**Hand-over after the visit: arm for finishing cells**

The customer builds trimming and deburring cells that machine builders fit into their own lines. They want a floor-standing six-axis industrial arm, delivered with an air spindle on its flange. Some cells will carry heavy grippers instead. Volume is 4,000 a year.

- **Load:** 165 kg, with its centre of mass up to 450 mm from the wrist's bending axis and 250 mm off the flange's axis.
- **Reach:** 2,655 mm from the turning axis to the wrist centre.
- **Travel:** a whole turn at the base, since tables stand all round. Shoulder 120°, elbow 200°, wrist bend ±110°, wrist roll and flange ±300° each.
- **Speed:** at least 95°/s on the three main axes, 130°/s on roll and bend, 190°/s at the flange.
- **Repeatability:** 0.3 mm.
- **Mass:** 1,400 kg at most with the spindle, because of their floors. It is set down by crane.
- **Floor:** their plates have eight M20 anchors, at ±263/±188 mm and ±188/±263 mm from the turning axis.
- **Tool face:** ISO 9409-1-125-6-M10.
- **Spindle:** their standard 400 W unit, 72 mm body, 6 bar at the tool. The cell supplies 7 bar and 3 × 400 V through a separate cabinet.
- **Safety:** ISO 10218-1. The arm must hold its position when power drops, and the three main axes need end stops that stand their drives' full torque.
- **Surroundings:** indoors, grinding dust, two shifts. Regreasing must not need dismantling.

We have machining, gear cutting, sheet metal, welding, moulding, heat treatment and paint in house. Foundries, forges and die casters supply us, and we buy drives, bearings, pneumatics and electrical parts from catalogues.

The designer's answer:

**What 165 kg asks of each joint**

The load weighs 1,619 N. At 450 mm it puts 1,619 × 0.45 = 729 N m on bend (J5). With the wrist bent square and the 250 mm lying along the bending axis, roll (J4) carries it at 515 mm, or 834 N m. At 250 mm it puts 405 N m on the flange axis (J6).

The elbow (J3) carries it at 1.75 m, which is 2.8 kN m. The links beyond the elbow add about 1.5 kN m by estimate, so J3 needs 4.3 kN m. With the arm leaning fully forward, the shoulder (J2) carries the load at 2.79 m, or 4.5 kN m, plus about 5.2 kN m of link weight.

The base (J1) lifts nothing but turns about 2,500 kg m² when stretched. A peak of 12,250 N m brings that to 110°/s in 0.4 s.

**Six joints in series, wrist motors at the elbow**

A parallelogram would let the elbow's motor sit low, but its bars reach dead centre at 180° and the brief asks 200°. So the joints stand in series. The reach is 312 + 1,075 × sin 76° + √(1,280² + 225²) = 2,655 mm.

Motors at the wrist would need no long shafts. Three of 9 kg at 1.28 m add 0.34 kN m to an elbow that has about 0.1 kN m to spare. They stand on the back of the elbow housing instead, close to J3's axis.

**A spring carries half the shoulder's load**

Unaided, J2 would need 9.7 kN m continuously. A counterweight giving 5.2 kN m at 0.6 m weighs 880 kg and breaks the mass limit. Two nested coil springs in a pivoted barrel do it instead.

The rod's eye is pinned 220 mm behind J2, so its pull has no lever with the arm upright. Preload is 14.6 kN. At 45 N/mm over 201 mm of stroke the pull rises to 23.7 kN, and 23.7 × 0.219 = 5.2 kN m. J2's drive keeps about 4.5 kN m there, and by estimate up to 4.7 partway, where the spring's lever is shorter. Leaning fully back, the spring pulls upright with 4.5 kN m and a forward load adds to it; I estimate about 4 kN m there.

The spring bars work at up to an estimated 820 MPa, so they are shot-peened and preset.

**Reducers and motors**

At 3.1 m, 3 minutes of play in an ordinary planetary reducer lets the load wander 2.7 mm. All six joints therefore get bought cycloidal reducers with their own output bearings. Two motor sizes serve six axes, each with a brake and an absolute encoder. At 80% efficiency:

| Axis | Motor and ratio | Gives, N m | Rated, N m |
|---|---|---|---|
| J1 | 30 N m × 212 | 5,090 | 4,900 |
| J2 | 30 N m × 206 | 4,940 | 4,900 |
| J3 | 30 N m × 209 | 5,020 | 4,400 |
| J4, J5 | 8 N m × 157.5 | 1,010 | 921 |
| J6 | 8 N m × 103 | 660 | 461 |

J4 and J5 at 150°/s need 3,940 rpm of the motors' 4,000. Twelve M16 screws at 103 kN hold J3's output by friction: 12 × 103 × 0.108 × 0.15 = 20 kN m, against a peak of 11.

**Iron up to the elbow, aluminium beyond, iron again at the wrist**

Base, turret and lower arm are ductile iron, sand-cast. Cores form the grease rooms and cable ways that a weldment would need many tight seams for. The castings have 1.5° of draft on most drawn sides, and 4 to 6 mm of stock on most machined faces.

The lower arm is a closed box with 10 mm walls. Near the elbow J3's peak bends it to 11 kN m ÷ 647,000 mm³ = 17 MPa, so stiffness sets its size.

The elbow housing and forearm are A356 aluminium. The forearm's tube is 148 mm outside and 120 inside. Over its 570 mm it weighs 9 kg where iron would weigh 24, and those 15 kg would use up most of J3's margin. Under load it sees about 16 MPa. Its M12 screws stand on hardened washers: 55 kN on 309 mm² is 178 MPa, while the bare heads would press with nearly 500.

The wrist's housings are small and full of bearing seats, and are ductile iron.

**Three drives through one forearm**

Spur pairs of 36 and 54 teeth turn three nested steel tubes of 55, 40 and 22 mm. The tubes float in splines. The outer one drives J4's reducer at the forearm's nose, so the forearm does not roll and can carry clips. The middle one drives J5 through a mitre pair. The inner one reaches J6 through two mitre pairs with a spur pair between them.

Turning J4 drags J5 and J6, and the controller corrects for it. The gears are case-hardened 16MnCr5, hobbed or milled, with their bearing seats ground.

**A whole turn, and still a stop**

A fixed stop would cost J1 part of its turn. A swinging steel dog, 60 × 30 mm, hangs from the turret, and a lug on the base pushes it against either cheek of its pocket. At peak torque 45 kN × 76 mm ÷ 18,000 mm³ bends it to about 190 MPa, below the yield of S355.

J2 and J3 meet slugs of soft aluminium. J2's peak presses its 45 mm slug with 41 kN ÷ 1,590 mm² = 26 MPa, J3's its 40 mm slug with 52 kN ÷ 1,257 mm² = 41 MPa, and the metal flows at about 110. A crash upsets the slug or bends the dog, which is then replaced.

**Leads, air and grease**

Twenty leads, a bundle of 41 mm, rise through a fixed pipe of 70 mm bore on J1's axis. Outside the base a whole turn would wind them up. Fourteen go on up the lower arm to the elbow in a loose sleeve between lined clamps. The tool's air and valve lead run in a conduit over the elbow to a post on the spindle clamp.

Each of the seven gear rooms has a nipple and an outlet plug. The balancer's bush and three pins have nipples too.

**Building it**

The turret is built upside down with the centre gear, J1 reducer and base, then turned over. Next come the J2 reducer, lower arm and motor. The balancer is closed in a press and pinned on with the arm upright. Elbow, forearm and tubes follow.

The wrist is built on a bench and screwed on. Its motors come after it, because the wheels are turned through their openings until the splines slide home. Leads, covers and spindle come last. Each motor comes off with its pinion.

**Check against the brief**

- **Load:** the drives meet it by calculation at the flange, 405 of 461 N m, and at bend, where 729 of 921 leaves 192 for the head's own weight; the reducers' bearings are still to be checked for its tilting moment. J3 needs 4.3 of 4.4 kN m, the thinnest margin, J2 4.7 of 4.9, and roll 834 of 921 N m before the wrist's own weight. The links must be weighed to confirm all three.
- **Reach:** met, 2,655 mm.
- **Travel:** J1 360°, J2 136° and J3 226°, met. The bare wrist has ±360°, ±125° and ±360°, met. With the spindle's conduit fitted, roll and flange are missed: together they must stay within half a turn each way. With the hose post upright, bend is clear only to about 100°, and J6 must first lay the post aside. A shorter post must clear the full 110° wherever J6 stands; its height has to be worked out with the conduit's bend. Question for the customer: is half a turn each way, shared by roll and flange, enough while the spindle is fitted? The full ±300° each would take rotary feeds at both axes; roll's would have to go round the wrist, since the drive tubes fill its middle, and the room for it is still to be checked.
- **Speed:** met, 110, 150 and 220°/s against 95, 130 and 190. J1 needs 110 × 212 ÷ 6 = 3,890 rpm and J6 3,770, of the 4,000 that the motors reach on the cell's 400 V.
- **Repeatability:** to be tested. Splines and gears leave an estimated 1.4 minutes of play at J6.
- **Mass:** met. The budget is 1,177 kg with the tool, and the pieces as drawn add up to about 1,215 kg of the 1,400 allowed.
- **Crane:** four M20 threads in the turret take eyebolts for a lifting frame, which are not supplied; the lift is to be tested. The arm must be folded back for the lift. Frame and eyebolts must therefore be offered with the arm, and a plate beside the threads must show the folded pose, so that nobody lifts it off balance.
- **Anchors and tool face:** both hole patterns are met. A static 12 kN m pulls the worst anchor with 2 × 12 ÷ (8 × 0.323) = 9 kN. An emergency stop pulls harder; that load must be worked out, and the customer asked what the anchors hold.
- **Spindle:** the clamp is bored 72 mm, met. By estimate 1 bar of the cell's 7 is lost on the way, which leaves the 6 with no margin. Pressure at the tool is to be tested, and a larger valve or hose fitted if it falls short.
- **End stops:** met for drive torque by calculation. Crashes are to be tested.
- **Holding without power, and ISO 10218-1:** every motor has a brake; both to be tested.
- **Dust and two-shift life:** to be tested.
- **Regreasing:** met from outside for the gear rooms, the bush and the balancer's pins. Some of the tubes' splines and the balancer's spring guide are greased only at assembly, and their life is to be tested. They lie behind sealed bearings or inside the barrel, where no nipple reaches, so their grease must last as long as the arm.
- **Volume:** the processes suit 4,000 a year; not costed.

One more weak spot is the leads at the shoulder. They bend on an estimated 93 mm with J2 fully forward, under eight diameters of the thickest, and are the first thing to inspect. Through J1 some bend on as little as three diameters. Both places need wider bends, or leads whose maker allows these in motion.

The model that follows has none of these changes yet. It can't be released until they are made and the customer has answered.

design.py (build123d, millimetres) builds the pieces and their assembly, and ends with product, the parts list, where each made piece names the folder of its shop programs. Its other words: bodies: what moves as one, the first standing still; joins: how the copies of a body hold; joints: a tree, each at 0 in the pose drawn; stops: copies that meet at the end of a range; loops: pins that close a linkage; couples: gears, screws, belts and cables; springs: their two ends; cables: drawn only; order: each copy with the way it comes from, and how far; show: about six seconds of the product at work; stands: false if it is held, hung or bolted down; mounted: what a wall, door or bench holds; yearly: how many are made in a year; spec: the ratings, loads, sizes and flows of such a product; drives: what moves each axis; tools: tool points with their payload; tolerances: datums, sizes and fits that matter, by piece. Part 1 of 6:

FILE: design.py
"""Six-axis industrial arm, 165 kg payload, 2655 mm reach, with an air spindle on its flange.

Each link is built in its own frame: x forward, y to the robot's left, z up, the origin on its joint.
"""

import math
from bisect import bisect
from collections import namedtuple
from functools import cache
from itertools import accumulate

from build123d import *


# ---------------------------------------------------------------- axes and pose

J2_X, J2_Z = 312, 670
ARM_LENGTH = 1075
ELBOW_RISE = 225
FOREARM_REACH = 1280
FLANGE_REACH = 215

ARM_LEAN = -17  # forward is positive
FOREARM_PITCH = -11.5  # from level, up is positive
WRIST_BEND = -23
POSE = {"J1": 0, "J2": ARM_LEAN, "J3": FOREARM_PITCH + ARM_LEAN, "J4": 0, "J5": WRIST_BEND, "J6": 0}
TRAVEL = {"J1": (-180, 180), "J2": (-60, 76), "J3": (-76, 150), "J4": (-360, 360), "J5": (-125, 125), "J6": (-360, 360)}
# J3 is counted from the lower arm; from the level, as the controller counts it, it spans 362.
OVERRUN = 1  # past the controller's limits, J2 and J3 meet their buffers

ORIGIN = (0, 0, 0)
FRONT, BACK, LEFT, RIGHT, UP, DOWN = (1, 0, 0), (-1, 0, 0), (0, 1, 0), (0, -1, 0), (0, 0, 1), (0, 0, -1)

# ---------------------------------------------------------------- shop sizes

DRAFT, FORGE_DRAFT = 1.5, 6
STOCK, FLANGE_STOCK = 4, 6  # on cast faces that are machined; a flange across the parting carries its draft too
LEAD, LONG_LEAD, RAMP_ANGLE = 0.5, 1.5, 30  # lead-in chamfers; a seal goes in over a ramp
EDGE_BREAK = 0.4  # on the cut edges that a hand meets, where a piece is too large to tumble
SLIP, SPIGOT_PLAY, SNUG = 0.04, 0.12, 0.02  # off a shaft that slides in, a large spigot, and a keyed shaft
PRESS, LIGHT_PRESS = 0.02, 0.012  # a bearing ring's interference: m5, and k5 on shafts up to 30
SHIM = 0.5  # as drawn; it is picked at assembly, to take up end float or to set a mitre gear's cone
BACKLASH, SPLINE_PLAY = 0.08, 0.03  # off each gear's teeth, and off a spline's
CUTTER_RADIUS = 10
PITCH = {4: 0.7, 5: 0.8, 6: 1, 8: 1.25, 10: 1.5, 12: 1.75, 16: 2, 20: 2.5, 30: 2}
CLEARANCE = {4: 4.5, 5: 5.5, 6: 6.6, 8: 9, 10: 11, 12: 13.5, 16: 17.5}
HEAD = {4: 7, 5: 8.5, 6: 10, 8: 13, 10: 16, 12: 18, 16: 24}  # ISO 4762
SOCKET = {4: 3, 5: 4, 6: 5, 8: 6, 10: 8, 12: 10, 16: 14}
KEY_WIDTH, KEY_LENGTH, KEY_SUNK, KEY_ROOM = 6, 20, 3.5, 2.8  # DIN 6885 A 6 x 6 x 20
KEY_PLAY = 0.07  # DIN 6885 D10: each motor's gear slides over the key, and its end screw clamps it on the shaft's shoulder

# ---------------------------------------------------------------- kinds of feature

# A round cut that rises by high from its floor at "at". cored is open already; an island stays standing; ramp is the length of a seal's lead-in.
Seat = namedtuple("Seat", "name at out d high cored island fit ramp", defaults=(0, 0, False, 0))
# A rectangular cut; a clear one has nothing standing beside it.
Flat = namedtuple("Flat", "name at out length width high clear", defaults=(False,))
Groove = namedtuple("Groove", "name at out d width bore")
# The broken edge of a round cut face; arc is the part of it that stands free.
Rim = namedtuple("Rim", "name at out d arc", defaults=((0, 360),))
# Holes that start at their points and run against out.
Holes = namedtuple("Holes", "points out d depth tap thread pitch ream countersink", defaults=(0, 0, 0, False, 0))
# A turned shape: (radius, z) along its outside and its bore, z rising.
Turned = namedtuple("Turned", "outside inside", defaults=((),))
Teeth = namedtuple("Teeth", "module count start end thinned", defaults=(BACKLASH,))
Mitre = namedtuple("Mitre", "module count face")
Keyway = namedtuple("Keyway", "width reach start end")
Bearing = namedtuple("Bearing", "bore outside width")
# Sheet bent at right angles along a path of (x, z) in its middle; holes are (leg, from the leg's first corner, y, d).
Strip = namedtuple("Strip", "thickness width path holes")


def polar(radius, angle):
    return radius * math.cos(math.radians(angle)), radius * math.sin(math.radians(angle))


def on(origin, out):
    """The plane at origin that looks along out."""
    return Plane(origin, x_dir=LEFT if out[0] else FRONT, z_dir=out)


def at(origin, out=UP, turn=0):
    return on(origin, out).location * Rot(0, 0, turn)


def evenly(count, first=0):
    return tuple(first + 360 * k / count for k in range(count))


def ring(centre, axis, diameter, angles):
    return tuple(tuple(on(centre, axis).from_local_coords(polar(diameter / 2, a))) for a in angles)


def shifted(points, way, by):
    return tuple(tuple(Vector(p) + Vector(way) * by) for p in points)


def tapped(points, out, size, thread, pitch=0, depth=0):
    pitch = pitch or PITCH[size]
    return Holes(tuple(points), out, round(size - pitch + 0.01, 1), depth or thread + 3 * pitch, size, thread, pitch)


def plain(points, out, size, depth):
    return Holes(tuple(points), out, CLEARANCE[size], depth)


def steps(start, *lands):
    """(radius, z) along lands of (diameter, z at its end)."""
    points = []
    for diameter, end in lands:
        points += [(diameter / 2, start), (diameter / 2, end)]
        start = end
    return tuple(points)


def tip(teeth):
    return teeth.module * (teeth.count + 2)


def centres(a, b):
    return a.module * (a.count + b.count) / 2


def meshed(turn, driver, follower, bearing):
    """The turn of a gear that lies toward bearing from its driver, so that a gap meets a tooth."""
    return bearing + 180 + (180 - (turn - bearing) * driver.count) / follower.count


def seat_for(spigot):
    """The bore that takes a bought unit's h7 spigot. Those that centre the suns of J2 and J3 are at size instead, H7, and cut in one set-up."""
    return spigot + 0.1


def reamed(points, out, size, depth):
    return Holes(tuple(points), out, size, depth, ream=True)


def zero_hole(centre, radius, out, depth=12):
    """Each axis has one in either link. They stand in line at its zero, where the two pins of the mastering gauge drop in"""
    return reamed(shifted([centre], out, radius), out, 6, depth)._replace(countersink=9)


def swung(points, angle):
    """An outline turned about its origin."""
    return tuple((*tuple(Vector(x, y).rotate(Axis.Z, angle))[:2], *radius) for x, y, *radius in points)


def sector(inner, outer, start, end):
    """A lug between two radii and two angles, with its flanks on radial lines."""
    return tuple((*polar(radius, angle), 4) for radius, angle in ((inner, start), (outer, start), (outer, end), (inner, end)))


def bend_radius(strip):
    return strip.thickness + (2 if strip.thickness >= 6 else 0)


def hub_keyway(bore, start, end, play=0):
    return Keyway(KEY_WIDTH + play, bore / 2 + KEY_ROOM, start, end)


# ---------------------------------------------------------------- bought units

Motor = namedtuple("Motor", "square flange pilot circle screw body stator brake cap_d cap shaft reach key end_screw")
LARGE_MOTOR = Motor(square=174, flange=18, pilot=114.3, circle=200, screw=12, body=170, stator=150, brake=42, cap_d=100, cap=45,
                    shaft=35, reach=79, key=(10, 3, 50), end_screw=12)
SMALL_MOTOR = Motor(square=130, flange=12, pilot=110, circle=145, screw=8, body=124, stator=115, brake=35, cap_d=80, cap=40,
                    shaft=19, reach=58, key=(6, 2.5, 36), end_screw=8)
MOTOR_SHOULDER, MOTOR_SPIGOT, MOTOR_THREAD = 6, 4, 28
Plug = namedtuple("Plug", "d rise reach")  # an angled plug: its socket's thread, and where its lead leaves it
POWER_PLUG, ENCODER_PLUG, PLUG_DEPTH = Plug(30, 22, 44), Plug(20, 18, 32), 8
WASHER, LOCK_WASHER, LUG_GAUGE, LUG_LENGTH, CLIP_TAB = 4, 0.7, 1, 22, 2.4
CORNERS = evenly(4, 45)

# A reducer's case seats on z = 0; its spigot is sunk below, its black band and its output face lie above.
Reducer = namedtuple("Reducer", "outside band pilot sunk output face case_circle case_angles case_screw out_circle out_angles out_screw")
BETWEEN_CRANKS = tuple(post + a for post in evenly(3, 60) for a in (-19.5, -6.5, 6.5, 19.5))
J3_GROUP = (-21, -7, 7, 21)  # twelve M16 at 103 kN hold 20000 N m by friction, 1.8 times the peak
REDUCER = {
    "J1": Reducer(520, 85, 450, 20, 426, 92, 486, evenly(24, 7.5), 12, 330, BETWEEN_CRANKS, 16),
    "J2": Reducer(410, 35, 344, 80, 320, 41, 380, evenly(24, 7.5), 12, 270, BETWEEN_CRANKS, 16),
    "J3": Reducer(340, 40, 280, 70, 256, 46, 314, evenly(16, 11.25), 12, 216, tuple(post + a for post in evenly(3, 60) for a in J3_GROUP), 16),
    "J4": Reducer(232, 70, 150, 8, 200, 73, 216, evenly(12, 15), 8, 182, evenly(16, 11.25), 8),
    "J5": Reducer(216, 36, 168, 36, 168, 42, 197, evenly(12, 15), 8, 130, evenly(8, 22.5), 10),
    "J6": Reducer(194, 34, 130, 14, 150, 41, 175, evenly(4, 30) + evenly(4, 60), 8, 104, evenly(12, 15), 8),
}
R1, R2, R3, R4, R5, R6 = REDUCER.values()
MAIN_AXES, WRIST_AXES = ("J1", "J2", "J3"), ("J4", "J5", "J6")
RING_PINS = 52
WRIST_RATIO = {"J4": 105, "J5": 105, "J6": 81}
PLANET = {"J1": Teeth(2.5, 57, -41, -23), "J2": Teeth(2, 67, 22, 36), "J3": Teeth(1.5, 72, 27, 41)}
CRANK_TURN = {"J1": 0, "J2": 60, "J3": 30}  # of the first crank, on the link that holds the carrier
CARRIER_TURN = {axis: POSE[axis] + CRANK_TURN.get(axis, 0) for axis in POSE}
ARM_SCREW_ANGLES = {axis: tuple(a + CRANK_TURN[axis] for a in REDUCER[axis].out_angles) for axis in ("J2", "J3")}
# Beside a pilot a dowel only clocks: its head is a diamond, whose two lands lie across the line to the pilot's centre
DOWEL_D, DOWEL_LENGTH, DOWEL_HOLE, DOWEL_LAND, DOWEL_PLAY = 10, 20, 12, 1.5, 0.04
OUTPUT_DOWEL = {"J1": (390, 60), "J2": (244, 60), "J3": (176, 60), "J4": (182, 0), "J5": (130, 0), "J6": (104, 180)}  # circle and angle
CARRIER_BORE = {"J1": 116, "J2": 56, "J3": 56}
HOLD_FLANGE, DISC_WIDTH, MAIN_BEARING = 22, 18, 14
OUTPUT_SPIGOT = {"J4": 130, "J6": 50}
SPIGOT_HEIGHT = 5
O_RING_CORD, O_RING_DEPTH, O_RING_WIDTH, O_RING_OFFSET = 3, 2.3, 4, 5  # squeezed 23%, in a face groove so far outside the pilot
LARGE_FACE, SMALL_FACE = 150, 60  # what the O-rings of the output faces and the forearm's root enclose
# The planets of J2 and J3 open between the output screws: those two faces are bedded in flange sealant, which isn't drawn
OUTPUT_SEAL = {"J1": LARGE_FACE, "J4": LARGE_FACE, "J5": SMALL_FACE, "J6": SMALL_FACE}

BEARING = {
    "6804": Bearing(20, 32, 7), "6805": Bearing(25, 37, 7), "6006": Bearing(30, 55, 13), "6808": Bearing(40, 52, 7),
    "6809": Bearing(45, 58, 7), "6810": Bearing(50, 65, 7), "6813": Bearing(65, 85, 10), "6814": Bearing(70, 90, 10), "6820": Bearing(100, 125, 13),
    "NA4908": Bearing(40, 62, 22),
}


def output_dowel(axis, centre, along):
    """The hole in a link for the dowel that clocks it on its reducer, whose output looks along that way."""
    circle, angle = OUTPUT_DOWEL[axis]
    return reamed(ring(centre, along, circle, [angle + CRANK_TURN.get(axis, 0)]), tuple(-v for v in along), DOWEL_D, DOWEL_HOLE)


# ---------------------------------------------------------------- base

FOOT, FOOT_CORNER, FOOT_HEIGHT = 305, 245, 35
ANCHORS = [(sx * a, sy * b) for a, b in ((263, 188), (188, 263)) for sx in (1, -1) for sy in (1, -1)]
J1_SEAT = 300
BASE_TOP, BASE_CEILING, BASE_REAR, BASE_NECK = J1_SEAT - R1.face, 172, -466, 226
RIM = 4  # depth of the recess that centres a reducer's output
BOX_FRONT, BOX_HALF, BOX_TOP = -315, 220, 210
J1_LUG_HALF, J1_LUG_TOP = 15, 208
PLATE_Z, PLATE_SIZE, PANEL_GAUGE = 105, (400, 176), 6
PLATE_SCREWS = [(y, z) for y in (-186, 0, 186) for z in (-76, 76)]
SOCKETS_Y, SOCKET_WINDOW, SOCKET_SCREWS = (-150, -98, -46), (36, 112), (32, 130)  # size 24 B bulkhead housings
BATTERY_Y, BATTERY_WINDOW, BATTERY_SCREWS = 105, (80, 80), (94, 94)
AIR_INLET, ROUND_THREAD = (2, -45), (20, 1.5)
FUSE_AT, FUSE_THREAD, FUSE_BODY = (36, -45), (12, 1), 30
HARNESS_D, CONDUIT_D = 52, 28  # the leads' loose sleeve, and the tool's conduit
BASE_CLIP_D, ELBOW_CLIP_D, LEAD_CLIP_D = 40, 32, 23  # each closes below its bare bundle: twenty leads of 41 in all, fourteen of 33, four of 24
CLAMP_ROOM, CLAMP_LINER = 56, (60, 33, 46)  # each steel clamp squeezes a rubber liner by 15% onto the bare leads; it stands out past the clamp's edges
BASE_EARTH = (-60, -82, BASE_CEILING - 2)
RELIEF_SIDE, RELIEF_REACH, RELIEF_RISE, RELIEF_SCREWS = 40, 226, 5, (-8, 16)
RELIEF_BRACKET = Strip(6, 36, ((-18, 3), (RELIEF_SIDE + 3, 3), (RELIEF_SIDE + 3, RELIEF_REACH + 12)), ())
RELIEF_BRACKET_HOLES = {
    "foot": plain([(x, 0, RELIEF_BRACKET.thickness) for x in RELIEF_SCREWS], UP, 6, RELIEF_BRACKET.thickness),
    "clamp": tapped([(RELIEF_SIDE, 0, RELIEF_REACH)], BACK, 6, 9),
}
PIPE_D, PIPE_BORE, PIPE_FLANGE, PIPE_CIRCLE, PIPE_LENGTH = 80, 70, 8, 102, 252
J1_UNIT = at((0, 0, J1_SEAT), DOWN)
# J1's grease goes in at the base's side, rises round the pipe through reducer and gears, and leaves by the deck. With its bush out, the inlet is the drain.
J1_INLET, GREASE_WELL, INLET_HEAD = (0, 228, 190), 57, 10

BASE_CUTS = (
    Flat("sole", ((FOOT + BASE_REAR) / 2, 0, 0), DOWN, 820, 640, FLANGE_STOCK, True),
    Seat("screw ring", (0, 0, BASE_CEILING), DOWN, R1.out_circle + 32, STOCK, island=R1.out_circle - 48),
    Seat("pipe face", (0, 0, BASE_CEILING), DOWN, 126, STOCK, 66),
    Seat("top face", (0, 0, BASE_TOP + RIM), UP, 466, STOCK, 66),
    Seat("carrier recess", (0, 0, BASE_TOP), UP, seat_for(R1.output), RIM, 66, fit=True),
    Seat("pipe bore", (0, 0, BASE_TOP + 1), DOWN, PIPE_D, BASE_TOP - BASE_CEILING + 1, 66, fit=True, ramp=3),
    Seat("earth face", BASE_EARTH, DOWN, 50, 3),
    *(Seat("anchor face", (x, y, FOOT_HEIGHT - 2), UP, 44, 3, 24) for x, y in ANCHORS),
    Flat("plate face", (BASE_REAR, 0, PLATE_Z), BACK, 470, 240, FLANGE_STOCK, True),
    Rim("top face", (0, 0, BASE_TOP + RIM), UP, 2 * BASE_NECK),
)
BASE_HOLES = {
    "anchors": Holes(tuple((x, y, FOOT_HEIGHT) for x, y in ANCHORS), UP, 24, FOOT_HEIGHT + STOCK),
    "carrier": plain(ring((0, 0, BASE_CEILING), DOWN, R1.out_circle, R1.out_angles), DOWN, R1.out_screw, 45),
    "pipe": tapped(ring((0, 0, BASE_CEILING), DOWN, PIPE_CIRCLE, CORNERS), DOWN, 6, 15),
    "plate": tapped([(BASE_REAR, y, PLATE_Z + z) for y, z in PLATE_SCREWS], BACK, 6, 15),
    "earth": tapped([BASE_EARTH], DOWN, 6, 12),
    "J1 inlet": tapped([J1_INLET], LEFT, ROUND_THREAD[0], 14, ROUND_THREAD[1], J1_INLET[1] - GREASE_WELL + 9),
    "grease well": Holes(((0, GREASE_WELL, BASE_TOP),), UP, 16, BASE_TOP - J1_INLET[2]),
    "J1 dowel": output_dowel("J1", (0, 0, BASE_TOP), DOWN),
    "J1 zero": zero_hole((0, 0, 190), 228, RIGHT),
}
PIPE_GROOVE, PIPE_RING = 18, PIPE_D - O_RING_DEPTH - 2 * O_RING_OFFSET
CABLE_PIPE = Turned(steps(-PIPE_FLANGE, (118, 0), (PIPE_D - SLIP, PIPE_GROOVE - 2.05), (PIPE_D - 2 * O_RING_DEPTH, PIPE_GROOVE + 2.05), (PIPE_D - SLIP, PIPE_LENGTH)),
                    steps(-PIPE_FLANGE, (PIPE_BORE, PIPE_LENGTH)))
PIPE_BUSH = ((32, -24), (PIPE_BORE / 2 + PRESS, -24, 1), (PIPE_BORE / 2 + PRESS, 0), (42, 0), (42, 8, 2), (32, 8, 7))  # rounds each mouth for the leads
CABLE_PIPE_HOLES = {"flange": plain(ring((0, 0, -PIPE_FLANGE), UP, PIPE_CIRCLE, CORNERS), DOWN, 6, PIPE_FLANGE)}

# ---------------------------------------------------------------- turret

DECK_RADIUS, DECK_TOP, DECK_PARTING, DECK_CEILING = 272, 420, 404, 394
SKIRT_RADIUS = DECK_RADIUS - 3
PLATFORM = ((-460, -86, 24), (60, -86, 60), (160, -186, 60), (342, -186, 24), (342, 10, 20), (402, 50, 20), (402, 220, 100), (384, 362, 44), (-460, 362, 24))
GUSSETS = ((40, 470), (90, 350), (140, 520), (186, 445), (-25, 365))  # bearing and reach
SHOULDER_RADIUS, SHOULDER_BACK, J2_SEAT, J2_MOTOR_Y = 215, -182, 20, -90
PIVOT_X, BALANCER_Y, EAR_INNER, EAR_OUTER, EAR_RADIUS = -385, 135, 160, 205, 56
PIN_D, PIN_HEAD, PIN_HEAD_D, PIN_CIRCLE = 50, 8, 88, 70
J1_PINION_TEETH, J1_WHEEL_TEETH, J1_SUN_TEETH = Teeth(2.5, 28, 46, 74), Teeth(2.5, 112, 68, 85), Teeth(2.5, 57, 15, 36)
J1_MOTOR_BEARING, J1_MOTOR_Z = 250, 445
J1_MOTOR_AT = (*polar(centres(J1_PINION_TEETH, J1_WHEEL_TEETH), J1_MOTOR_BEARING), J1_MOTOR_Z)
CENTRE_GEAR_Z = J1_SEAT + R1.sunk - BEARING["6820"].width
BRACKET_AT, BRACKET_SCREWS = (300, 305, DECK_TOP - 2), (-40, 40)
J2_UNIT = at((J2_X, J2_SEAT, J2_Z), LEFT)
J2_MOTOR_AT = (J2_X, J2_MOTOR_Y, J2_Z)
EARS = (((PIVOT_X, BALANCER_Y + EAR_OUTER, J2_Z), LEFT), ((PIVOT_X, BALANCER_Y - EAR_OUTER, J2_Z), RIGHT))
SIDE_RIBS, SIDE_FACE = ((-280, 580), (-220, 580), (-20, 580)), 364  # x and top; they seat a transport bracket, and the casting on the mill
WEB_HOLES = [(x, BALANCER_Y + EAR_OUTER - 7, z) for x in (-180, -140, -100, -60) for z in (470, 520, 570)]
DECK_HOLES = [*((-424, y) for y in (20, 135, 250)), *((x, 334) for x in (130, 190)), (-140, 264)]  # for equipment
# Four bosses take M20 eyebolts, for the slings of a lifting frame. With J2 fully back and the forearm level, the centre of mass is 240 inside them
LIFT_POINTS, LIFT_BOSS, LIFT_SOLE = [(x, y, DECK_TOP + 2) for x, y in ((380, 252), (-490, 325), (-205, -220), (105, -262))], 56, 378
LIFT_ROOTS = ((330, 210), (-400, 300), (-180, -193), (93, -232))  # where each boss runs into the casting
DECK_CLAMP, CLAMP_SCREWS = (30, 175, DECK_TOP + 6), [(x, y) for x in (-40, 40) for y in (-11, 11)]
SHOULDER_HEEL = Vector(70, 0, DECK_PARTING)
HEEL_TO_J2 = Vector(J2_X, 0, J2_Z) - SHOULDER_HEEL
SHOULDER_SLOPE = HEEL_TO_J2.normalized().rotate(Axis.Y, -math.degrees(math.asin(SHOULDER_RADIUS / HEEL_TO_J2.length)))
LEAD_CLIP, LEAD_CLIP_OUT = tuple(SHOULDER_HEEL + SHOULDER_SLOPE * 120 + Vector(0, -74, 0)), tuple(SHOULDER_SLOPE.rotate(Axis.Y, -90))
TURRET_EARTH = (226, 250, DECK_TOP - 2)
# J1's stop is a dog that hangs in a pocket: the base's lug swings it against either cheek, so that J1 keeps its whole turn
# Peak torque bends it to 190 MPa. A hit at full speed, 4.6 kJ, bends it by 28 degrees, still short of the lug's top, and it is replaced.
DOG_AT, DOG_WIDTH, DOG_THICKNESS, DOG_SPAN, DOG_SWING = (293, 0, 362), 60, 30, (-190, 25), 20.5
DOG_PIN, DOG_PIN_LENGTH, DOG_SHIM, DOG_HEAD = 20, 80, 1.5, (330, 0, DOG_AT[2])
DOG_HOLES = {"pivot": Holes(((DOG_THICKNESS / 2, 0, 0),), FRONT, DOG_PIN + 0.1, DOG_THICKNESS + 1, ream=True)}
# J2's stops: the arm's lug meets the large buffer on the horn, and the two cheeks of its heel two small ones on a dowelled block
# The buffers are slugs of soft aluminium that flow at 110 MPa; peak torque presses them with 26 at most. An overrun upsets them, and they are replaced.
# J2's 4.7 kJ, stretched, laden and at full speed, shorten the large one by 21 (4 degrees, 300 kN at the end) or the small ones by 13 and 16 (4.2 degrees, 200 kN each).
BUFFER_HEIGHT, BUFFER_THREAD, BUFFER_STUD, BUFFER_NECK = 50, 10, 16, 3.15
BUFFER = {size: Turned(steps(-BUFFER_STUD, (BUFFER_THREAD, -BUFFER_NECK), (7.7, 0), (d, BUFFER_HEIGHT))) for size, d in (("large", 45), ("small", 40))}
HORN_TIP = ((552, DECK_PARTING - 6), (556, DECK_PARTING), (554, 413), (479, 479))
HORN, HORN_PAD = ((320, 480), (320, DECK_PARTING - 6), *HORN_TIP, (470, 538)), ((394, 440), (390, DECK_PARTING - 6), *HORN_TIP)
HORN_SLOPE = Vector(HORN_TIP[3][0] - HORN_TIP[2][0], 0, HORN_TIP[3][1] - HORN_TIP[2][1]).normalized()
BUFFER_AT, BUFFER_OUT = tuple(Vector(HORN_TIP[2][0], 28, HORN_TIP[2][1]) + HORN_SLOPE * 50), tuple(HORN_SLOPE.rotate(Axis.Y, 90))
BLOCK_AT, BLOCK_LENGTH, BLOCK_WIDTH, BLOCK_HEIGHT, BLOCK_SOLE = (330, BALANCER_Y, DECK_TOP), 60, 150, 50, 54
BLOCK_SCREWS, BLOCK_PINS = ([(x, side * y, 0) for side in (1, -1)] for x, y in ((16, 18), (42, 52)))
# The block is screwed down first; then both pin holes are reamed through it and the deck together, and the pins are driven in flush
BLOCK_PIN, BLOCK_PIN_LENGTH = 20, 80
BLOCK_PIN_SUNK = BLOCK_PIN_LENGTH - BLOCK_HEIGHT
STOP_BLOCK_HOLES = {
    "deck": tapped(BLOCK_SCREWS, DOWN, 16, 30),
    "pins": reamed(BLOCK_PINS, DOWN, BLOCK_PIN, BLOCK_HEIGHT + 1),
    "buffers": tapped([(0, side * 49, 27) for side in (1, -1)], BACK, BUFFER_THREAD, 20),
}
J1_OUTLET, J2_GREASE = (-170, -110, DECK_TOP - 2), (J2_X, J2_MOTOR_Y + 6, J2_Z + 140)

TURRET_CUTS = (
    Seat("J1 face", (0, 0, J1_SEAT), DOWN, 2 * DECK_RADIUS + 60, STOCK, R1.pilot - 12),
    Seat("J1 pilot", (0, 0, J1_SEAT + 24), DOWN, seat_for(R1.pilot), 24, R1.pilot - 12, fit=True),
    *(Seat("stop screw face", p, DOWN, 32, 3) for p in shifted(shifted(BLOCK_SCREWS, BLOCK_AT, 1), DOWN, BLOCK_SOLE)),
    Seat("ceiling", (0, 0, DECK_CEILING), DOWN, 170, STOCK, 76),
    Seat("centre gear bearing", (0, 0, DECK_CEILING + 13 + SHIM), DOWN, BEARING["6820"].outside, 13 + SHIM, 76, fit=True),
    Seat("inner ring relief", (0, 0, DECK_CEILING + 15), DOWN, 116, 2 - SHIM, 76),
    Seat("seal face", (0, 0, DECK_TOP + 4), UP, 118, STOCK, 76),
    Seat("pipe seal", (0, 0, DECK_TOP - 7), UP, 100, 11, 76, fit=True),
    Seat("pipe way", (0, 0, DECK_CEILING + 14), UP, 88, 5, 76),
    Flat("J1 motor face", J1_MOTOR_AT, UP, 196, 196, STOCK),
    Seat("J1 motor pilot", (*J1_MOTOR_AT[:2], J1_MOTOR_Z - 8), UP, seat_for(LARGE_MOTOR.pilot), 8, 90, fit=True),
    Seat("J1 outlet face", J1_OUTLET, UP, 24, 3),
    Flat("gate face", (PLATFORM[0][0] - 34, BALANCER_Y, DECK_PARTING - 8), UP, 74, 130, 26),
    *(Seat("eyebolt face", p, UP, LIFT_BOSS, STOCK) for p in LIFT_POINTS),
    Flat("bracket face", BRACKET_AT, UP, 140, 70, 5),
    Flat("clamp pad", DECK_CLAMP, UP, 132, 52, STOCK),
    Seat("earth face", TURRET_EARTH, UP, 50, 3),
    *(Flat("side rib", (x, SIDE_FACE, (DECK_PARTING + top) / 2), LEFT, 36, top - DECK_PARTING + 36, FLANGE_STOCK) for x, top in SIDE_RIBS),
    Seat("J2 face", (J2_X, J2_SEAT, J2_Z), LEFT, 2 * SHOULDER_RADIUS + 10, 17, R2.pilot - 12),
    Seat("J2 pilot", (J2_X, J2_SEAT - 42, J2_Z), LEFT, R2.pilot, 42, R2.pilot - 12, fit=True),
    Seat("J2 motor face", J2_MOTOR_AT, RIGHT, 236, STOCK),
    Seat("J2 motor pilot", (J2_X, J2_MOTOR_Y - 1, J2_Z), LEFT, LARGE_MOTOR.pilot, 25, fit=True),
    Seat("J2 motor lead-in", (J2_X, J2_MOTOR_Y + 1, J2_Z), RIGHT, LARGE_MOTOR.pilot + 1, 1),
    Seat("J2 nipple face", J2_GREASE, RIGHT, 28, 3),
    *(Seat("ear face", p, out, PIN_HEAD_D + 6, 7) for p, out in EARS),
    *(Seat("ear bore", shifted([p], out, -48)[0], out, PIN_D, 48, fit=True) for p, out in EARS),
    Rim("J1 face", (0, 0, J1_SEAT), DOWN, 2 * SKIRT_RADIUS),
)
TURRET_HOLES = {
    "J1 case": tapped(ring((0, 0, J1_SEAT), DOWN, R1.case_circle, R1.case_angles), DOWN, R1.case_screw, 23),
    "J1 motor": tapped(ring(J1_MOTOR_AT, UP, LARGE_MOTOR.circle, CORNERS), UP, LARGE_MOTOR.screw, 23),
    "J2 case": tapped(ring((J2_X, J2_SEAT, J2_Z), LEFT, R2.case_circle, R2.case_angles), LEFT, R2.case_screw, 22),
    "J2 motor": tapped(ring(J2_MOTOR_AT, LEFT, LARGE_MOTOR.circle, CORNERS), RIGHT, LARGE_MOTOR.screw, 17.5, depth=21),
    "left ear": tapped(ring(*EARS[0], PIN_CIRCLE, CORNERS), LEFT, 6, 15),
    "right ear": tapped(ring(*EARS[1], PIN_CIRCLE, CORNERS), RIGHT, 6, 15),
    "bracket": tapped([(BRACKET_AT[0] + x, *BRACKET_AT[1:]) for x in BRACKET_SCREWS], UP, 6, 15),
    "clamp": tapped(shifted(CLAMP_SCREWS, DECK_CLAMP, 1), UP, 6, 12),
    "lead clip": tapped([LEAD_CLIP], LEAD_CLIP_OUT, 6, 12),
    "earth": tapped([TURRET_EARTH], UP, 6, 12),
    "deck": tapped([(*p, DECK_TOP) for p in DECK_HOLES], UP, 16, 27),
    "eyebolts": tapped(LIFT_POINTS, UP, 20, 34, depth=LIFT_POINTS[0][2] - LIFT_SOLE + 8),
    "stop screws": plain(shifted(BLOCK_SCREWS, BLOCK_AT, 1), UP, 16, BLOCK_SOLE),
    "stop pins": reamed(shifted(BLOCK_PINS, BLOCK_AT, 1), UP, BLOCK_PIN, BLOCK_PIN_SUNK + 2),
    "buffer": tapped([BUFFER_AT], BUFFER_OUT, BUFFER_THREAD, 20),
    "J1 zero": zero_hole((0, 0, J1_SEAT + 18), DECK_RADIUS - 2, RIGHT),
    "J2 zero": zero_hole((J2_X, 4, J2_Z), SHOULDER_RADIUS, FRONT),
    "dog pin": Holes((DOG_HEAD,), FRONT, DOG_PIN, DOG_PIN_LENGTH + 3, ream=True),
    "web": tapped(WEB_HOLES, LEFT, 10, 34),
    "J1 outlet": tapped([J1_OUTLET], UP, 10, 11, 1, 32),
    "J2 grease": tapped([J2_GREASE], RIGHT, 10, 9, 1, 28),
}
CENTRE_GEAR = Turned(
    steps(0, (100 + PRESS, 13), (108, J1_SUN_TEETH.start), (tip(J1_SUN_TEETH), J1_SUN_TEETH.end), (124, J1_WHEEL_TEETH.start),
          (tip(J1_WHEEL_TEETH), J1_WHEEL_TEETH.end), (108, 87), (100 + PRESS, 100)), steps(0, (86, 100)))
J1_PINION = Turned(steps(0, (54, J1_PINION_TEETH.start), (tip(J1_PINION_TEETH), J1_PINION_TEETH.end)),
                   steps(0, (LARGE_MOTOR.shaft, J1_PINION_TEETH.end)))
# Hardened, the end plate would cone at 187 kN; its screw's 55 kN hold the pinion on the shaft's shoulder with 160 N m, against a peak of 72
END_PLATE_GAUGE = 8
END_PLATE = Turned(steps(0, (44, END_PLATE_GAUGE)), steps(0, (13, END_PLATE_GAUGE)))
J1_KEYWAY, INPUT_KEYWAY = (Keyway(LARGE_MOTOR.key[0] + KEY_PLAY, 20.8, 0, end) for end in (J1_PINION_TEETH.end, 55))  # DIN 6885 for a shaft of 35
INPUT_TEETH = {"J2": Teeth(2, 17, 124, 142), "J3": Teeth(1.5, 18, 122, 140)}
INPUT_GEAR = {axis: Turned(steps(0, (52, 88), (t.module * (t.count - 3), t.start), (tip(t), t.end)),
                           steps(0, (LARGE_MOTOR.shaft, INPUT_KEYWAY.end - 1), (43, 76), (CLEARANCE[12], t.end))) for axis, t in INPUT_TEETH.items()}
SUN = {"J1": J1_SUN_TEETH, **INPUT_TEETH}

# ---------------------------------------------------------------- lower arm

ARM_PARTING, ARM_WALL, ARM_FULLNESS = 196, 10, 7
CHANNEL_DEPTH, CHANNEL_RIB = 14, 36
ARM_ROWS = (  # z, back, front, right side, left side
    (40, -160, 168, 84, 208), (140, -136, 186, 32, 238), (240, -114, 190, -8, 264), (330, -104, 189, -2, 274),
    (590, -112, 186, 62, 278), (870, -138, 180, 141, 290), (960, -146, 172, 169, 293), (1040, -148, 165, 184, 294),
)
HUB_RADIUS, HUB_OUTER, HUB_FLOOR, HUB_POCKET = 195, 216, 111, 162
J3_SEAT = 130
BOSS_RADIUS, BOSS_OUTER, BOSS_FLOOR, BOSS_HOLLOW, KIDNEY_WIDTH = 172, 302, 260, 76, 36
HUB_FACE, BOSS_FACE = J2_SEAT + R2.face, J3_SEAT + R3.face
CRANK_ARM, FORK_RADIUS, FORK_SIDES, FORK_GAP = 220, 50, (76, 202), 46
STOP_LUG = ((150, 150, 0), (198, 164, 12), (270, 216, 16), (186, 272, 20), (150, 280, 0))
STOP_LUG_SIDES = (-12, 110)
HEEL_FACE = BLOCK_AT[0] - BUFFER_HEIGHT - J2_X
HEEL, HEEL_SIDES = swung(((HEEL_FACE, -180), (HEEL_FACE, -244, 5), (-96, -224, 5), (-96, -152)), TRAVEL["J2"][0] - OVERRUN), (60, 208)
# J3's stops: one lug on the elbow housing runs between two buffers on the arm. Peak torque presses their faces with 41 MPa
# J3's 1.85 kJ shorten one by 12 (3.2 degrees); the 180 kN at the end bend the lug to 110 MPa, and the rotor's share leaves the reducer under its peak.
J3_LUG_RADII, J3_LUG_BEARING, J3_LUG_SIDES = (188, 238), 54, (116, 158)
J3_LUG_ROOT, J3_LUG_HALF = 10, 9  # half its angle at the parting, and where the buffers meet it
J3_STOPS = [(J3_LUG_BEARING + limit + side * (J3_LUG_HALF + OVERRUN), side) for limit, side in zip(TRAVEL["J3"], (-1, 1))]  # bearing of each buffer's face
J3_ABUTMENT = ((J3_LUG_RADII[0] - 2, BUFFER_HEIGHT), (J3_LUG_RADII[1], BUFFER_HEIGHT), (196, 146), (158, 126))  # along that face, and behind it
J3_BUFFER_SEAT = Vector(sum(J3_LUG_RADII) / 2, sum(J3_LUG_SIDES) / 2, BUFFER_HEIGHT + (ARM_PARTING - sum(J3_LUG_SIDES) / 2) * math.tan(math.radians(DRAFT)))
J3_BUFFERS = [(tuple(Vector(*tuple(J3_BUFFER_SEAT)[:2], side * J3_BUFFER_SEAT.Z).rotate(Axis.Y, -bearing) + Vector(0, 0, ARM_LENGTH)),
               tuple(Vector(0, 0, -side).rotate(Axis.X, -side * DRAFT).rotate(Axis.Y, -bearing))) for bearing, side in J3_STOPS]
HARNESS_X = 72
CLAMP_HALF, CLAMP_FOOT = CLAMP_ROOM / 2 + 1, 47
COVER_AT = (HARNESS_X, 325, 505)
COVER_SCREWS = [(x, z) for x in (-66, 66) for z in (-100, 100)]
CLAMPS_AT = ((HARNESS_X, 272, 288), (HARNESS_X - 18, 293, 850))
TIES_Z, TIE_D = (330, 356), 4  # two nylon ties close the sleeve above the lower clamp
CORE_HOLES = ((52, 400), (24, 770))
ARM_BOSSES = [(x, 284, z) for x, z in ((-84, 420), (-84, 665), (154, 440), (154, 665))]  # on the ribs, for equipment
ARM_BOSS_D = 32
HUB_PAD, HUB_PAD_HOLES, HUB_RIBS = (181, HUB_OUTER + 6, 0), (-14, 14), evenly(6, 30)  # the pad takes the transport stay
ARM_EARTH = (14, 274, 505)
ROD_PIN_AT = (-CRANK_ARM, FORK_SIDES[1], 0)
ARM_PLUGS = ((0, HUB_FLOOR + 36, 0), (0, BOSS_OUTER - 2, ARM_LENGTH))
BOSS_SCREWS = ring((0, BOSS_FLOOR, ARM_LENGTH), LEFT, R3.out_circle, ARM_SCREW_ANGLES["J3"])

LOWER_ARM_CUTS = (
    Seat("hub face", (0, HUB_FACE - RIM, 0), RIGHT, R2.outside + 10, STOCK, 200),
    Seat("J2 recess", (0, HUB_FACE, 0), RIGHT, seat_for(R2.output), RIM, 200, fit=True),
    Seat("boss face", (0, BOSS_FACE - RIM, ARM_LENGTH), RIGHT, 2 * BOSS_RADIUS + 6, STOCK, 140),
    Seat("J3 recess", (0, BOSS_FACE, ARM_LENGTH), RIGHT, seat_for(R3.output), RIM, 140, fit=True),
    Seat("J2 screw ring", (0, HUB_FLOOR, 0), LEFT, R2.out_circle + 26, STOCK, island=R2.out_circle - 30),
    *(Seat("J3 screw face", p, LEFT, 28, 3) for p in BOSS_SCREWS),
    *(Seat("plug face", p, LEFT, 60, STOCK) for p in ARM_PLUGS),
    Seat("fork face", ROD_PIN_AT, LEFT, PIN_HEAD_D + 4, 15),
    Seat("fork bore", (-CRANK_ARM, BALANCER_Y + 18, 0), LEFT, PIN_D, FORK_SIDES[1] - BALANCER_Y - 18, fit=True),
    Seat("inner fork face", (-CRANK_ARM, FORK_SIDES[0] + 2, 0), RIGHT, 48, FORK_SIDES[0] + 2 - HEEL_SIDES[0]),
    Seat("inner fork bore", (-CRANK_ARM, BALANCER_Y - 18, 0), RIGHT, BEARING["NA4908"].bore, BALANCER_Y - 20 - FORK_SIDES[0], fit=True),
    *(Seat("cover post", (COVER_AT[0] + x, COVER_AT[1], COVER_AT[2] + z), LEFT, 34, STOCK) for x, z in COVER_SCREWS),
    *(Flat("clamp pad", p, LEFT, 132, 52, STOCK) for p in CLAMPS_AT),
    *(Seat("equipment boss", p, LEFT, 44, STOCK) for p in ARM_BOSSES),
    Flat("hub pad", HUB_PAD, LEFT, 40, 72, STOCK),
    Seat("earth face", ARM_EARTH, LEFT, 34, STOCK),
    Flat("gate face", (0, ARM_PARTING - 20, -HUB_RADIUS - 8), LEFT, 110, 22, 42),
    *(Rim(name, (0, y, z), RIGHT, 2 * (radius - (ARM_PARTING - y) * math.tan(math.radians(DRAFT))), arc) for name, radius, y, z, arc in (
        ("hub face", HUB_RADIUS, HUB_FACE - RIM, 0, (132, 393)), ("boss face", BOSS_RADIUS, BOSS_FACE - RIM, ARM_LENGTH, (-35, 218)))),
    *(Rim("equipment boss", p, LEFT, ARM_BOSS_D + LEAD) for p in ARM_BOSSES),
)
LOWER_ARM_HOLES = {
    "J2 output": plain(ring((0, HUB_FLOOR, 0), LEFT, R2.out_circle, ARM_SCREW_ANGLES["J2"]), LEFT, R2.out_screw, HUB_FLOOR - HUB_FACE),
    "J3 output": plain(BOSS_SCREWS, LEFT, R3.out_screw, BOSS_FLOOR - BOSS_FACE),
    "rod pin": tapped(ring(ROD_PIN_AT, LEFT, PIN_CIRCLE, CORNERS), LEFT, 6, 15),
    "cover": tapped([(COVER_AT[0] + x, COVER_AT[1], COVER_AT[2] + z) for x, z in COVER_SCREWS], LEFT, 6, 15),
    "clamps": tapped([(x + dx, y, z + dz) for x, y, z in CLAMPS_AT for dx, dz in CLAMP_SCREWS], LEFT, 6, 12),
    "plugs": tapped(ARM_PLUGS, LEFT, 10, 11, 1, 64),
    "earth": tapped([ARM_EARTH], LEFT, 6, 12),
    "equipment": tapped(ARM_BOSSES, LEFT, 8, 12),
    "hub pad": tapped([(*HUB_PAD[:2], z) for z in HUB_PAD_HOLES], LEFT, 12, 20),
    "J2 dowel": output_dowel("J2", (0, HUB_FACE, 0), LEFT),
    "J3 dowel": output_dowel("J3", (0, BOSS_FACE, ARM_LENGTH), LEFT),
    "J2 zero": zero_hole((0, HUB_FACE + 20, 0), HUB_RADIUS - 2, FRONT),
    "J3 zero": zero_hole((0, BOSS_FACE + 9, ARM_LENGTH), BOSS_RADIUS, BACK),
    **{f"{end} buffer": tapped([seat], out, BUFFER_THREAD, 20) for end, (seat, out) in zip(("front", "rear"), J3_BUFFERS)},
}
ARM_COVER = Strip(2, 244, ((-92, -24), (-92, 1), (92, 1), (92, -24)), tuple((1, 92 + x, z, CLEARANCE[6]) for x, z in COVER_SCREWS))
HARNESS_CLAMP = Strip(2, 40, ((-CLAMP_FOOT, 1), (-CLAMP_HALF, 1), (-CLAMP_HALF, CLAMP_ROOM + 1), (CLAMP_HALF, CLAMP_ROOM + 1), (CLAMP_HALF, 1), (CLAMP_FOOT, 1)),
                      tuple((0, CLAMP_FOOT + x, y, CLEARANCE[6]) if x < 0 else (4, x - CLAMP_HALF, y, CLEARANCE[6]) for x, y in CLAMP_SCREWS))
BRACKET_FACE, BRACKET_CLAMP_Z = CLAMP_ROOM / 2, 108
HARNESS_BRACKET = Strip(6, 116, ((-18, 3), (BRACKET_FACE + 3, 3), (BRACKET_FACE + 3, 132)), ())
HARNESS_BRACKET_HOLES = {
    "foot": plain([(0, y, HARNESS_BRACKET.thickness) for y in BRACKET_SCREWS], UP, 6, HARNESS_BRACKET.thickness),
    "clamp": tapped([(BRACKET_FACE, y, BRACKET_CLAMP_Z + z) for y, z in CLAMP_SCREWS], BACK, 6, 9),
}

# ---------------------------------------------------------------- balancer: z runs from its pivot toward the rod's eye

BARREL_RADIUS, BARREL_WALL, BARREL_REAR, BARREL_FRONT, BARREL_MOUTH = 138, 10, -320, 310, 228
TRUNNION, NEEDLES_OUTER, NEEDLES = 157, 152, BEARING["NA4908"]
NEEDLES_INNER = NEEDLES_OUTER - NEEDLES.width
LID_THICKNESS, LID_BOSS, LID_SPIGOT, LID_CIRCLE = 26, 40, 6, 252
LID_ANGLES = tuple(a + side for a in CORNERS for side in (-11, 11))
CAP_D, CAP_GAUGE, CAP_CIRCLE, BUSH_D, BUSH_FLANGE, BUSH_CIRCLE = 140, 4, 116, 60, 16, 76
BUSH_RIM, BUSH_NOSE, WIPER = 89, 24, Bearing(45, 55, 7)
ROD_D, ROD_THREAD, ROD_SPAN, EYE_LENGTH, EYE_RADIUS, EYE_WIDTH = 45, 30, 545, 100, 44, 40
PLATE_DISH, PLATE_WEB, PLATE_HUB = 46, 20, 116
Spring = namedtuple("Spring", "wire outer coils free")
# 28 and 18 N/mm: the rod pulls 14.6 kN with the arm upright, and 23.7 kN, which is 5200 N m at J2, with it fully forward.
# Over the whole stroke the bars work between 520 and 820 MPa, and between 470 and 800; they are wound in opposite hands.
OUTER_SPRING, INNER_SPRING = Spring(22, 222, 10.5, 870), Spring(17, 170, 13, 800)
OUTER_PILOT, INNER_PILOT = (spring.outer - 2 * spring.wire - 2 for spring in (OUTER_SPRING, INNER_SPRING))
PILOT_STEP = 10  # each spring's ground ends stand round a step of their own, on the cover and on the plate
ROD_LINE = Vector(J2_X - PIVOT_X, 0) + Vector(polar(CRANK_ARM, 180 - ARM_LEAN))
BALANCER_TILT = -math.degrees(math.atan2(ROD_LINE.Y, ROD_LINE.X))
ROD_SHOULDER = ROD_LINE.length - EYE_LENGTH - ROD_SPAN
OUTER_SEATS = (ROD_SHOULDER - PLATE_DISH - PILOT_STEP, BARREL_FRONT - LID_SPIGOT)
INNER_SEATS = (OUTER_SEATS[0] + PILOT_STEP, OUTER_SEATS[1] - PILOT_STEP)
OUTER_FITTED, INNER_FITTED = (front - rear for rear, front in (OUTER_SEATS, INNER_SEATS))
LID_REAR = -LID_SPIGOT - 2 * PILOT_STEP

BALANCER_HOUSING_TURNS = (
    Seat("front face", (0, 0, BARREL_FRONT), UP, 2 * BARREL_RADIUS + 4, FLANGE_STOCK, BARREL_MOUTH - 10),
    Seat("mouth", (0, 0, BARREL_FRONT - 50), UP, BARREL_MOUTH, 50, BARREL_MOUTH - 10, fit=True),
    Seat("rear face", (0, 0, BARREL_REAR), DOWN, 170, FLANGE_STOCK, 80),
)
BALANCER_HOUSING_CUTS = tuple(cut for side, out in ((1, FRONT), (-1, BACK)) for cut in (
    Seat("boss face", (side * TRUNNION, 0, 0), out, 104, FLANGE_STOCK),
    Seat("bearing seat", (side * NEEDLES_INNER, 0, 0), out, NEEDLES.outside - PRESS, TRUNNION - NEEDLES_INNER, fit=True),
    Groove("circlip groove", (side * NEEDLES_OUTER, 0, 0), out, 65, 2.15, NEEDLES.outside),  # DIN 472
    Seat("inner ring relief", (side * (NEEDLES_INNER - 0.5), 0, 0), out, 54, 0.5)))
BALANCER_HOUSING_HOLES = {
    "cover": tapped(ring((0, 0, BARREL_FRONT), UP, LID_CIRCLE, LID_ANGLES), UP, 10, 23),
    "cap": tapped(ring((0, 0, BARREL_REAR), UP, CAP_CIRCLE, CORNERS), DOWN, 6, 12),
}
BALANCER_COVER = Turned((*steps(LID_REAR, (INNER_PILOT, LID_REAR + PILOT_STEP), (OUTER_PILOT, -LID_SPIGOT), (BARREL_MOUTH - SPIGOT_PLAY, 0),
                                (2 * BARREL_RADIUS, LID_THICKNESS)), (110, LID_THICKNESS), (52, LID_BOSS)), steps(LID_REAR, (BUSH_D, LID_BOSS)))
BALANCER_COVER_HOLES = {
    "rim": plain(ring((0, 0, LID_THICKNESS), UP, LID_CIRCLE, LID_ANGLES), UP, 10, LID_THICKNESS),
    "bush": tapped(ring((0, 0, LID_BOSS), UP, BUSH_CIRCLE, CORNERS), UP, 6, 15),
}
# A nipple in the flange feeds a groove round the rod, behind the wiper
GUIDE_BUSH = Turned(steps(-96, (BUSH_D - SLIP, 0), (BUSH_RIM, BUSH_FLANGE), (63, BUSH_NOSE)),
                    steps(-96, (ROD_D, 2), (ROD_D + 3, BUSH_NOSE - WIPER.width), (WIPER.outside, BUSH_NOSE)))
GUIDE_BUSH_HOLES = {
    "flange": plain(ring((0, 0, BUSH_FLANGE), UP, BUSH_CIRCLE, CORNERS), UP, 6, BUSH_FLANGE),
    "grease": tapped([(0, BUSH_RIM / 2, BUSH_FLANGE / 2)], LEFT, 10, 9, 1, 22),
}
ROD_THREADS = ((-52, -PLATE_WEB - 1), (ROD_SPAN + 5, ROD_SPAN + 36))
BALANCER_ROD = Turned(steps(ROD_THREADS[0][0], (ROD_THREAD, ROD_THREADS[0][1]), (27, -16), (32 - SLIP, 0), (ROD_D - 0.08, ROD_SPAN),
                            (27, ROD_THREADS[1][0]), (ROD_THREAD, ROD_THREADS[1][1])))
PLATE_REAR = -PLATE_DISH - PILOT_STEP - 14

SPRING_PLATE = Turned(steps(PLATE_REAR, (OUTER_SPRING.outer, -PLATE_DISH - PILOT_STEP), (OUTER_PILOT, -PLATE_DISH), (INNER_PILOT, PILOT_STEP - PLATE_DISH), (PLATE_HUB, 0)),
                      steps(PLATE_REAR, (86, -PLATE_WEB), (32, 0)))
# A greased tube on the plate's hub guides the slender inner spring over half its length with the arm upright, and over 85% at full stroke.
# The coils have 1.5 of play on it, and 4 to the outer spring
GUIDE_D, GUIDE_BORE, GUIDE_START, GUIDE_LENGTH, GUIDE_NOSE = INNER_PILOT - 1, 110, PILOT_STEP - PLATE_DISH, 250, 15
GUIDE_END, GUIDE_PIN, GUIDE_PIN_LENGTH, GUIDE_PIN_Z = GUIDE_START + GUIDE_LENGTH, 6, 20, -12
SPRING_GUIDE = Turned((*steps(GUIDE_START, (GUIDE_D, GUIDE_END - GUIDE_NOSE)), (GUIDE_D / 2 - 4, GUIDE_END)),
                      steps(GUIDE_START, (PLATE_HUB + 0.2, 2), (GUIDE_BORE, GUIDE_END)))
SPRING_GUIDE_HOLES, SPRING_PLATE_HOLES = ({f"pin {k}": Holes(((out[0] * d / 2, 0, GUIDE_PIN_Z),), out, GUIDE_PIN, 44) for k, out in enumerate((FRONT, BACK), 1)}
                                          for d in (GUIDE_D, PLATE_HUB))
FORGE_STOCK = 2
EYE_OUTLINE = ((-EYE_LENGTH - 4, -26, 5), (-56, -26, 24), (-22, -EYE_RADIUS, 40), (EYE_RADIUS, -EYE_RADIUS, 43),
               (EYE_RADIUS, EYE_RADIUS, 43), (-22, EYE_RADIUS, 40), (-56, 26, 24), (-EYE_LENGTH - 4, 26, 5))
ROD_EYE_CUTS = (
    *(Flat("side", ((EYE_RADIUS - EYE_LENGTH) / 2, 0, out[2] * EYE_WIDTH / 2), out, 170, 100, FORGE_STOCK, True) for out in (UP, DOWN)),
    Flat("end", (-EYE_LENGTH, 0, 0), BACK, 70, 56, 4, True),
    Seat("bearing seat", (0, 0, -11), UP, NEEDLES.outside - PRESS, EYE_WIDTH / 2 + 11, fit=True),
    Groove("circlip groove", (0, 0, 11), UP, 65, 2.15, NEEDLES.outside),  # DIN 472
    Seat("inner ring relief", (0, 0, -11.5), UP, 54, 0.5),
    Seat("pin way", (0, 0, -EYE_WIDTH / 2 - 1), UP, 42, 9.5),
)
ROD_EYE_HOLES = {"rod": tapped([(-EYE_LENGTH, 0, 0)], BACK, ROD_THREAD, 40)}
PIN_LANDS = {"pivot": (EAR_OUTER - NEEDLES_OUTER, 21.5), "rod": (FORK_SIDES[1] - BALANCER_Y - 11, 66)}
PIN = {name: Turned(steps(-wide - slim, (NEEDLES.bore - SNUG, -wide), (PIN_D - SLIP, 0), (PIN_HEAD_D, PIN_HEAD))) for name, (wide, slim) in PIN_LANDS.items()}
# A nipple in each pin's head feeds the needles through the oil hole of their inner ring
PIN_HOLES = {name: {"head": plain(ring((0, 0, PIN_HEAD), UP, PIN_CIRCLE, CORNERS), UP, 6, PIN_HEAD),
                    "grease": tapped([(0, 0, PIN_HEAD)], UP, 10, 9, 1, PIN_HEAD + wide + NEEDLES.width / 2 + 2),
                    "oil hole": Holes(((NEEDLES.bore / 2 + 1, 0, -wide - NEEDLES.width / 2),), FRONT, 3, NEEDLES.bore / 2)} for name, (wide, _) in PIN_LANDS.items()}

# ---------------------------------------------------------------- elbow housing and forearm

DRUM_RADIUS, DRUM_BACK, ELBOW_PARTING = 184, 31, 50
DRUM_MOUTH = DRUM_RADIUS - 2.5
J3_MOTOR_Y, MOTOR_PAD, DRUM_FLOOR = 27, 84, 58
CASE_REAR, CASE_FRONT, CASE_SIDE, CASE_TOP = 165, 298, 140, 358
ROOM_REAR, ROOM_FRONT = 196, 268
CASE_BOTTOM, CASE_SCOOP = 72, ((113, 60), (160, 60), (160, 240), (113, 180, 40))
CHIN_FRONT, CHIN_BOTTOM, CHIN_SIDES = 278, -95, (-128, 112)
CHIN_HOLLOW = ((-112, -76, 12), (96, -76, 12), (96, 142, 12), (12, 142, 12), (12, 88, 20), (-112, 88, 12))
WEB_HOLLOW = ((184, 20, 6), (204, 20, 6), (204, 130, 6), (180, 166, 12), (140, 124, 6), (168, 76, 90))
WEB_RECESS, RECESS_DEPTH = ((196, -50, 14), (236, -50, 14), (236, 140, 14), (196, 140, 14)), 4  # in the left side, behind the front rib
PANEL_AT, PANEL_SIZE = (CHIN_FRONT, -26, 8), (184, 130)
PANEL_SCREWS = [(y, z) for y in (-83, 83) for z in (-56, 56)]
PANEL_SOCKETS = ((-52, 24), (6, 26), (6, -22))
GUARD_AT, GUARD_SCREWS = (226, CASE_SIDE, 278), (-36, 36)
ELBOW_CLIP = (232, 66, CASE_TOP)
WRIST_PINION_TEETH = {"J4": Teeth(2, 36, 68, 82), "J5": Teeth(2, 36, 48, 62), "J6": Teeth(2, 36, 28, 42)}
WHEEL_TEETH = {"J4": Teeth(2, 54, 43, 56), "J5": Teeth(2, 54, 23, 36), "J6": Teeth(2, 54, 4, 16)}
MOTOR_BEARING = {"J4": 233, "J5": 138, "J6": 42}
WRIST_MOTOR_AT = dict(zip(WRIST_AXES, ring((CASE_REAR, 0, ELBOW_RISE), FRONT, 2 * centres(WHEEL_TEETH["J4"], WRIST_PINION_TEETH["J4"]), MOTOR_BEARING.values())))
J3_UNIT, J3_MOTOR_AT = at((0, J3_SEAT, 0), LEFT), (0, J3_MOTOR_Y, 0)
J3_GREASE, CASE_GREASE = (0, DRUM_BACK + 2, -106), (232, 2 - CASE_SIDE, 285)
CASE_OUTLET, ELBOW_EARTH = (232, -CASE_SIDE, 160), (-118, DRUM_BACK + 2, -45)
CHIN_GLAND = (236, CHIN_SIDES[0] + 2, 8)
ROOT_D, ROOT_FLANGE, ROOT_SPIGOT, ROOT_CIRCLE, ROOT_ANGLES = 266, 20, 150, 226, evenly(12)
ROOT_DOWEL = 195  # between two screws; it clocks the forearm, and J4's zero hole with it
ROOT_SEAL = LARGE_FACE + 2 * O_RING_OFFSET
TUBE_RADIUS, TUBE_WALL, J4_SEAT, NOSE_D, NOSE_FLANGE = 74, 14, 868, 236, 18
FOREARM_LENGTH = J4_SEAT - CASE_FRONT
SPINE = ((21, 98), (60, 95), (120, 87), (225, 82), (330, 68))  # the rib on top: z and height
FOREARM_CLIPS = ((24, 104, 175), (0, 88, 400))
# A wall in the nose, with a seal on the J4 tube, closes the J4 reducer's grease room; its outlet is in the wrist's flange
NOSE_WALL, TUBE_SEAL, J4_GREASE = FOREARM_LENGTH - 54, Bearing(55, 72, 8), (-83, 0, FOREARM_LENGTH - 40)
# Hardened washers keep the pressure on aluminium below 180 MPa: under the screws of the forearm, the motors and the tool's swivel.
HARD_WASHER = {12: (24, 13, 2.5), 8: (16, 8.4, 1.6)}  # ISO 7089

ELBOW_HOUSING_CUTS = (
    Seat("J3 face", (0, J3_SEAT, 0), LEFT, 2 * DRUM_RADIUS + 4, STOCK, R3.pilot - 12),
    Seat("J3 pilot", (0, J3_SEAT - 40, 0), LEFT, R3.pilot, 40, R3.pilot - 12, fit=True),
    Flat("guard face", GUARD_AT, LEFT, 170, 170, STOCK),
    Seat("J3 motor face", J3_MOTOR_AT, RIGHT, 236, STOCK),
    Seat("J3 motor pilot", (0, J3_MOTOR_Y - 1, 0), LEFT, LARGE_MOTOR.pilot, DRUM_FLOOR - J3_MOTOR_Y + 1, fit=True),
    Seat("J3 motor lead-in", (0, J3_MOTOR_Y + 1, 0), RIGHT, LARGE_MOTOR.pilot + 1, 1),
    *(Seat("nipple face", p, RIGHT, 26, 3) for p in (J3_GREASE, CASE_GREASE)),
    Seat("earth face", ELBOW_EARTH, RIGHT, 50, 3),
    Seat("gland face", CHIN_GLAND, RIGHT, 34, 3),
    Seat("forearm face", (CASE_FRONT, 0, ELBOW_RISE), FRONT, ROOT_D + 4, 8, ROOT_SPIGOT - 12),
    Seat("forearm pilot", (CASE_FRONT - 9, 0, ELBOW_RISE), FRONT, ROOT_SPIGOT, 9, ROOT_SPIGOT - 12, fit=True),
    Seat("O-ring groove", (CASE_FRONT - O_RING_DEPTH, 0, ELBOW_RISE), FRONT, ROOT_SEAL + O_RING_WIDTH, O_RING_DEPTH, island=ROOT_SEAL - O_RING_WIDTH),
    Seat("J6 wheel bearing", (ROOM_REAR - 7, 0, ELBOW_RISE), FRONT, BEARING["6804"].outside, 7, fit=True),
    Seat("inner ring relief", (ROOM_REAR - 8, 0, ELBOW_RISE), FRONT, 28, 1),
    Flat("panel face", PANEL_AT, FRONT, PANEL_SIZE[0] + 8, PANEL_SIZE[1] + 8, 28),
    *(Flat("wrist motor face", p, BACK, SMALL_MOTOR.square + 6, SMALL_MOTOR.square + 4, 8) for p in WRIST_MOTOR_AT.values()),
    *(Seat("wrist motor pilot", p, BACK, seat_for(SMALL_MOTOR.pilot), 6, fit=True) for p in shifted(WRIST_MOTOR_AT.values(), FRONT, 6)),
    *(Seat("pinion way", p, BACK, 82, 27) for p in shifted(WRIST_MOTOR_AT.values(), FRONT, 33)),
    Flat("clip face", (ELBOW_CLIP[0], ELBOW_PARTING, CASE_TOP), UP, 40, 80, 2 * STOCK),
    Rim("J3 face", (0, J3_SEAT, 0), LEFT, 2 * DRUM_MOUTH, (2 * J3_LUG_HALF - J3_LUG_BEARING, 360 - 2 * J3_LUG_HALF - J3_LUG_BEARING)),
)
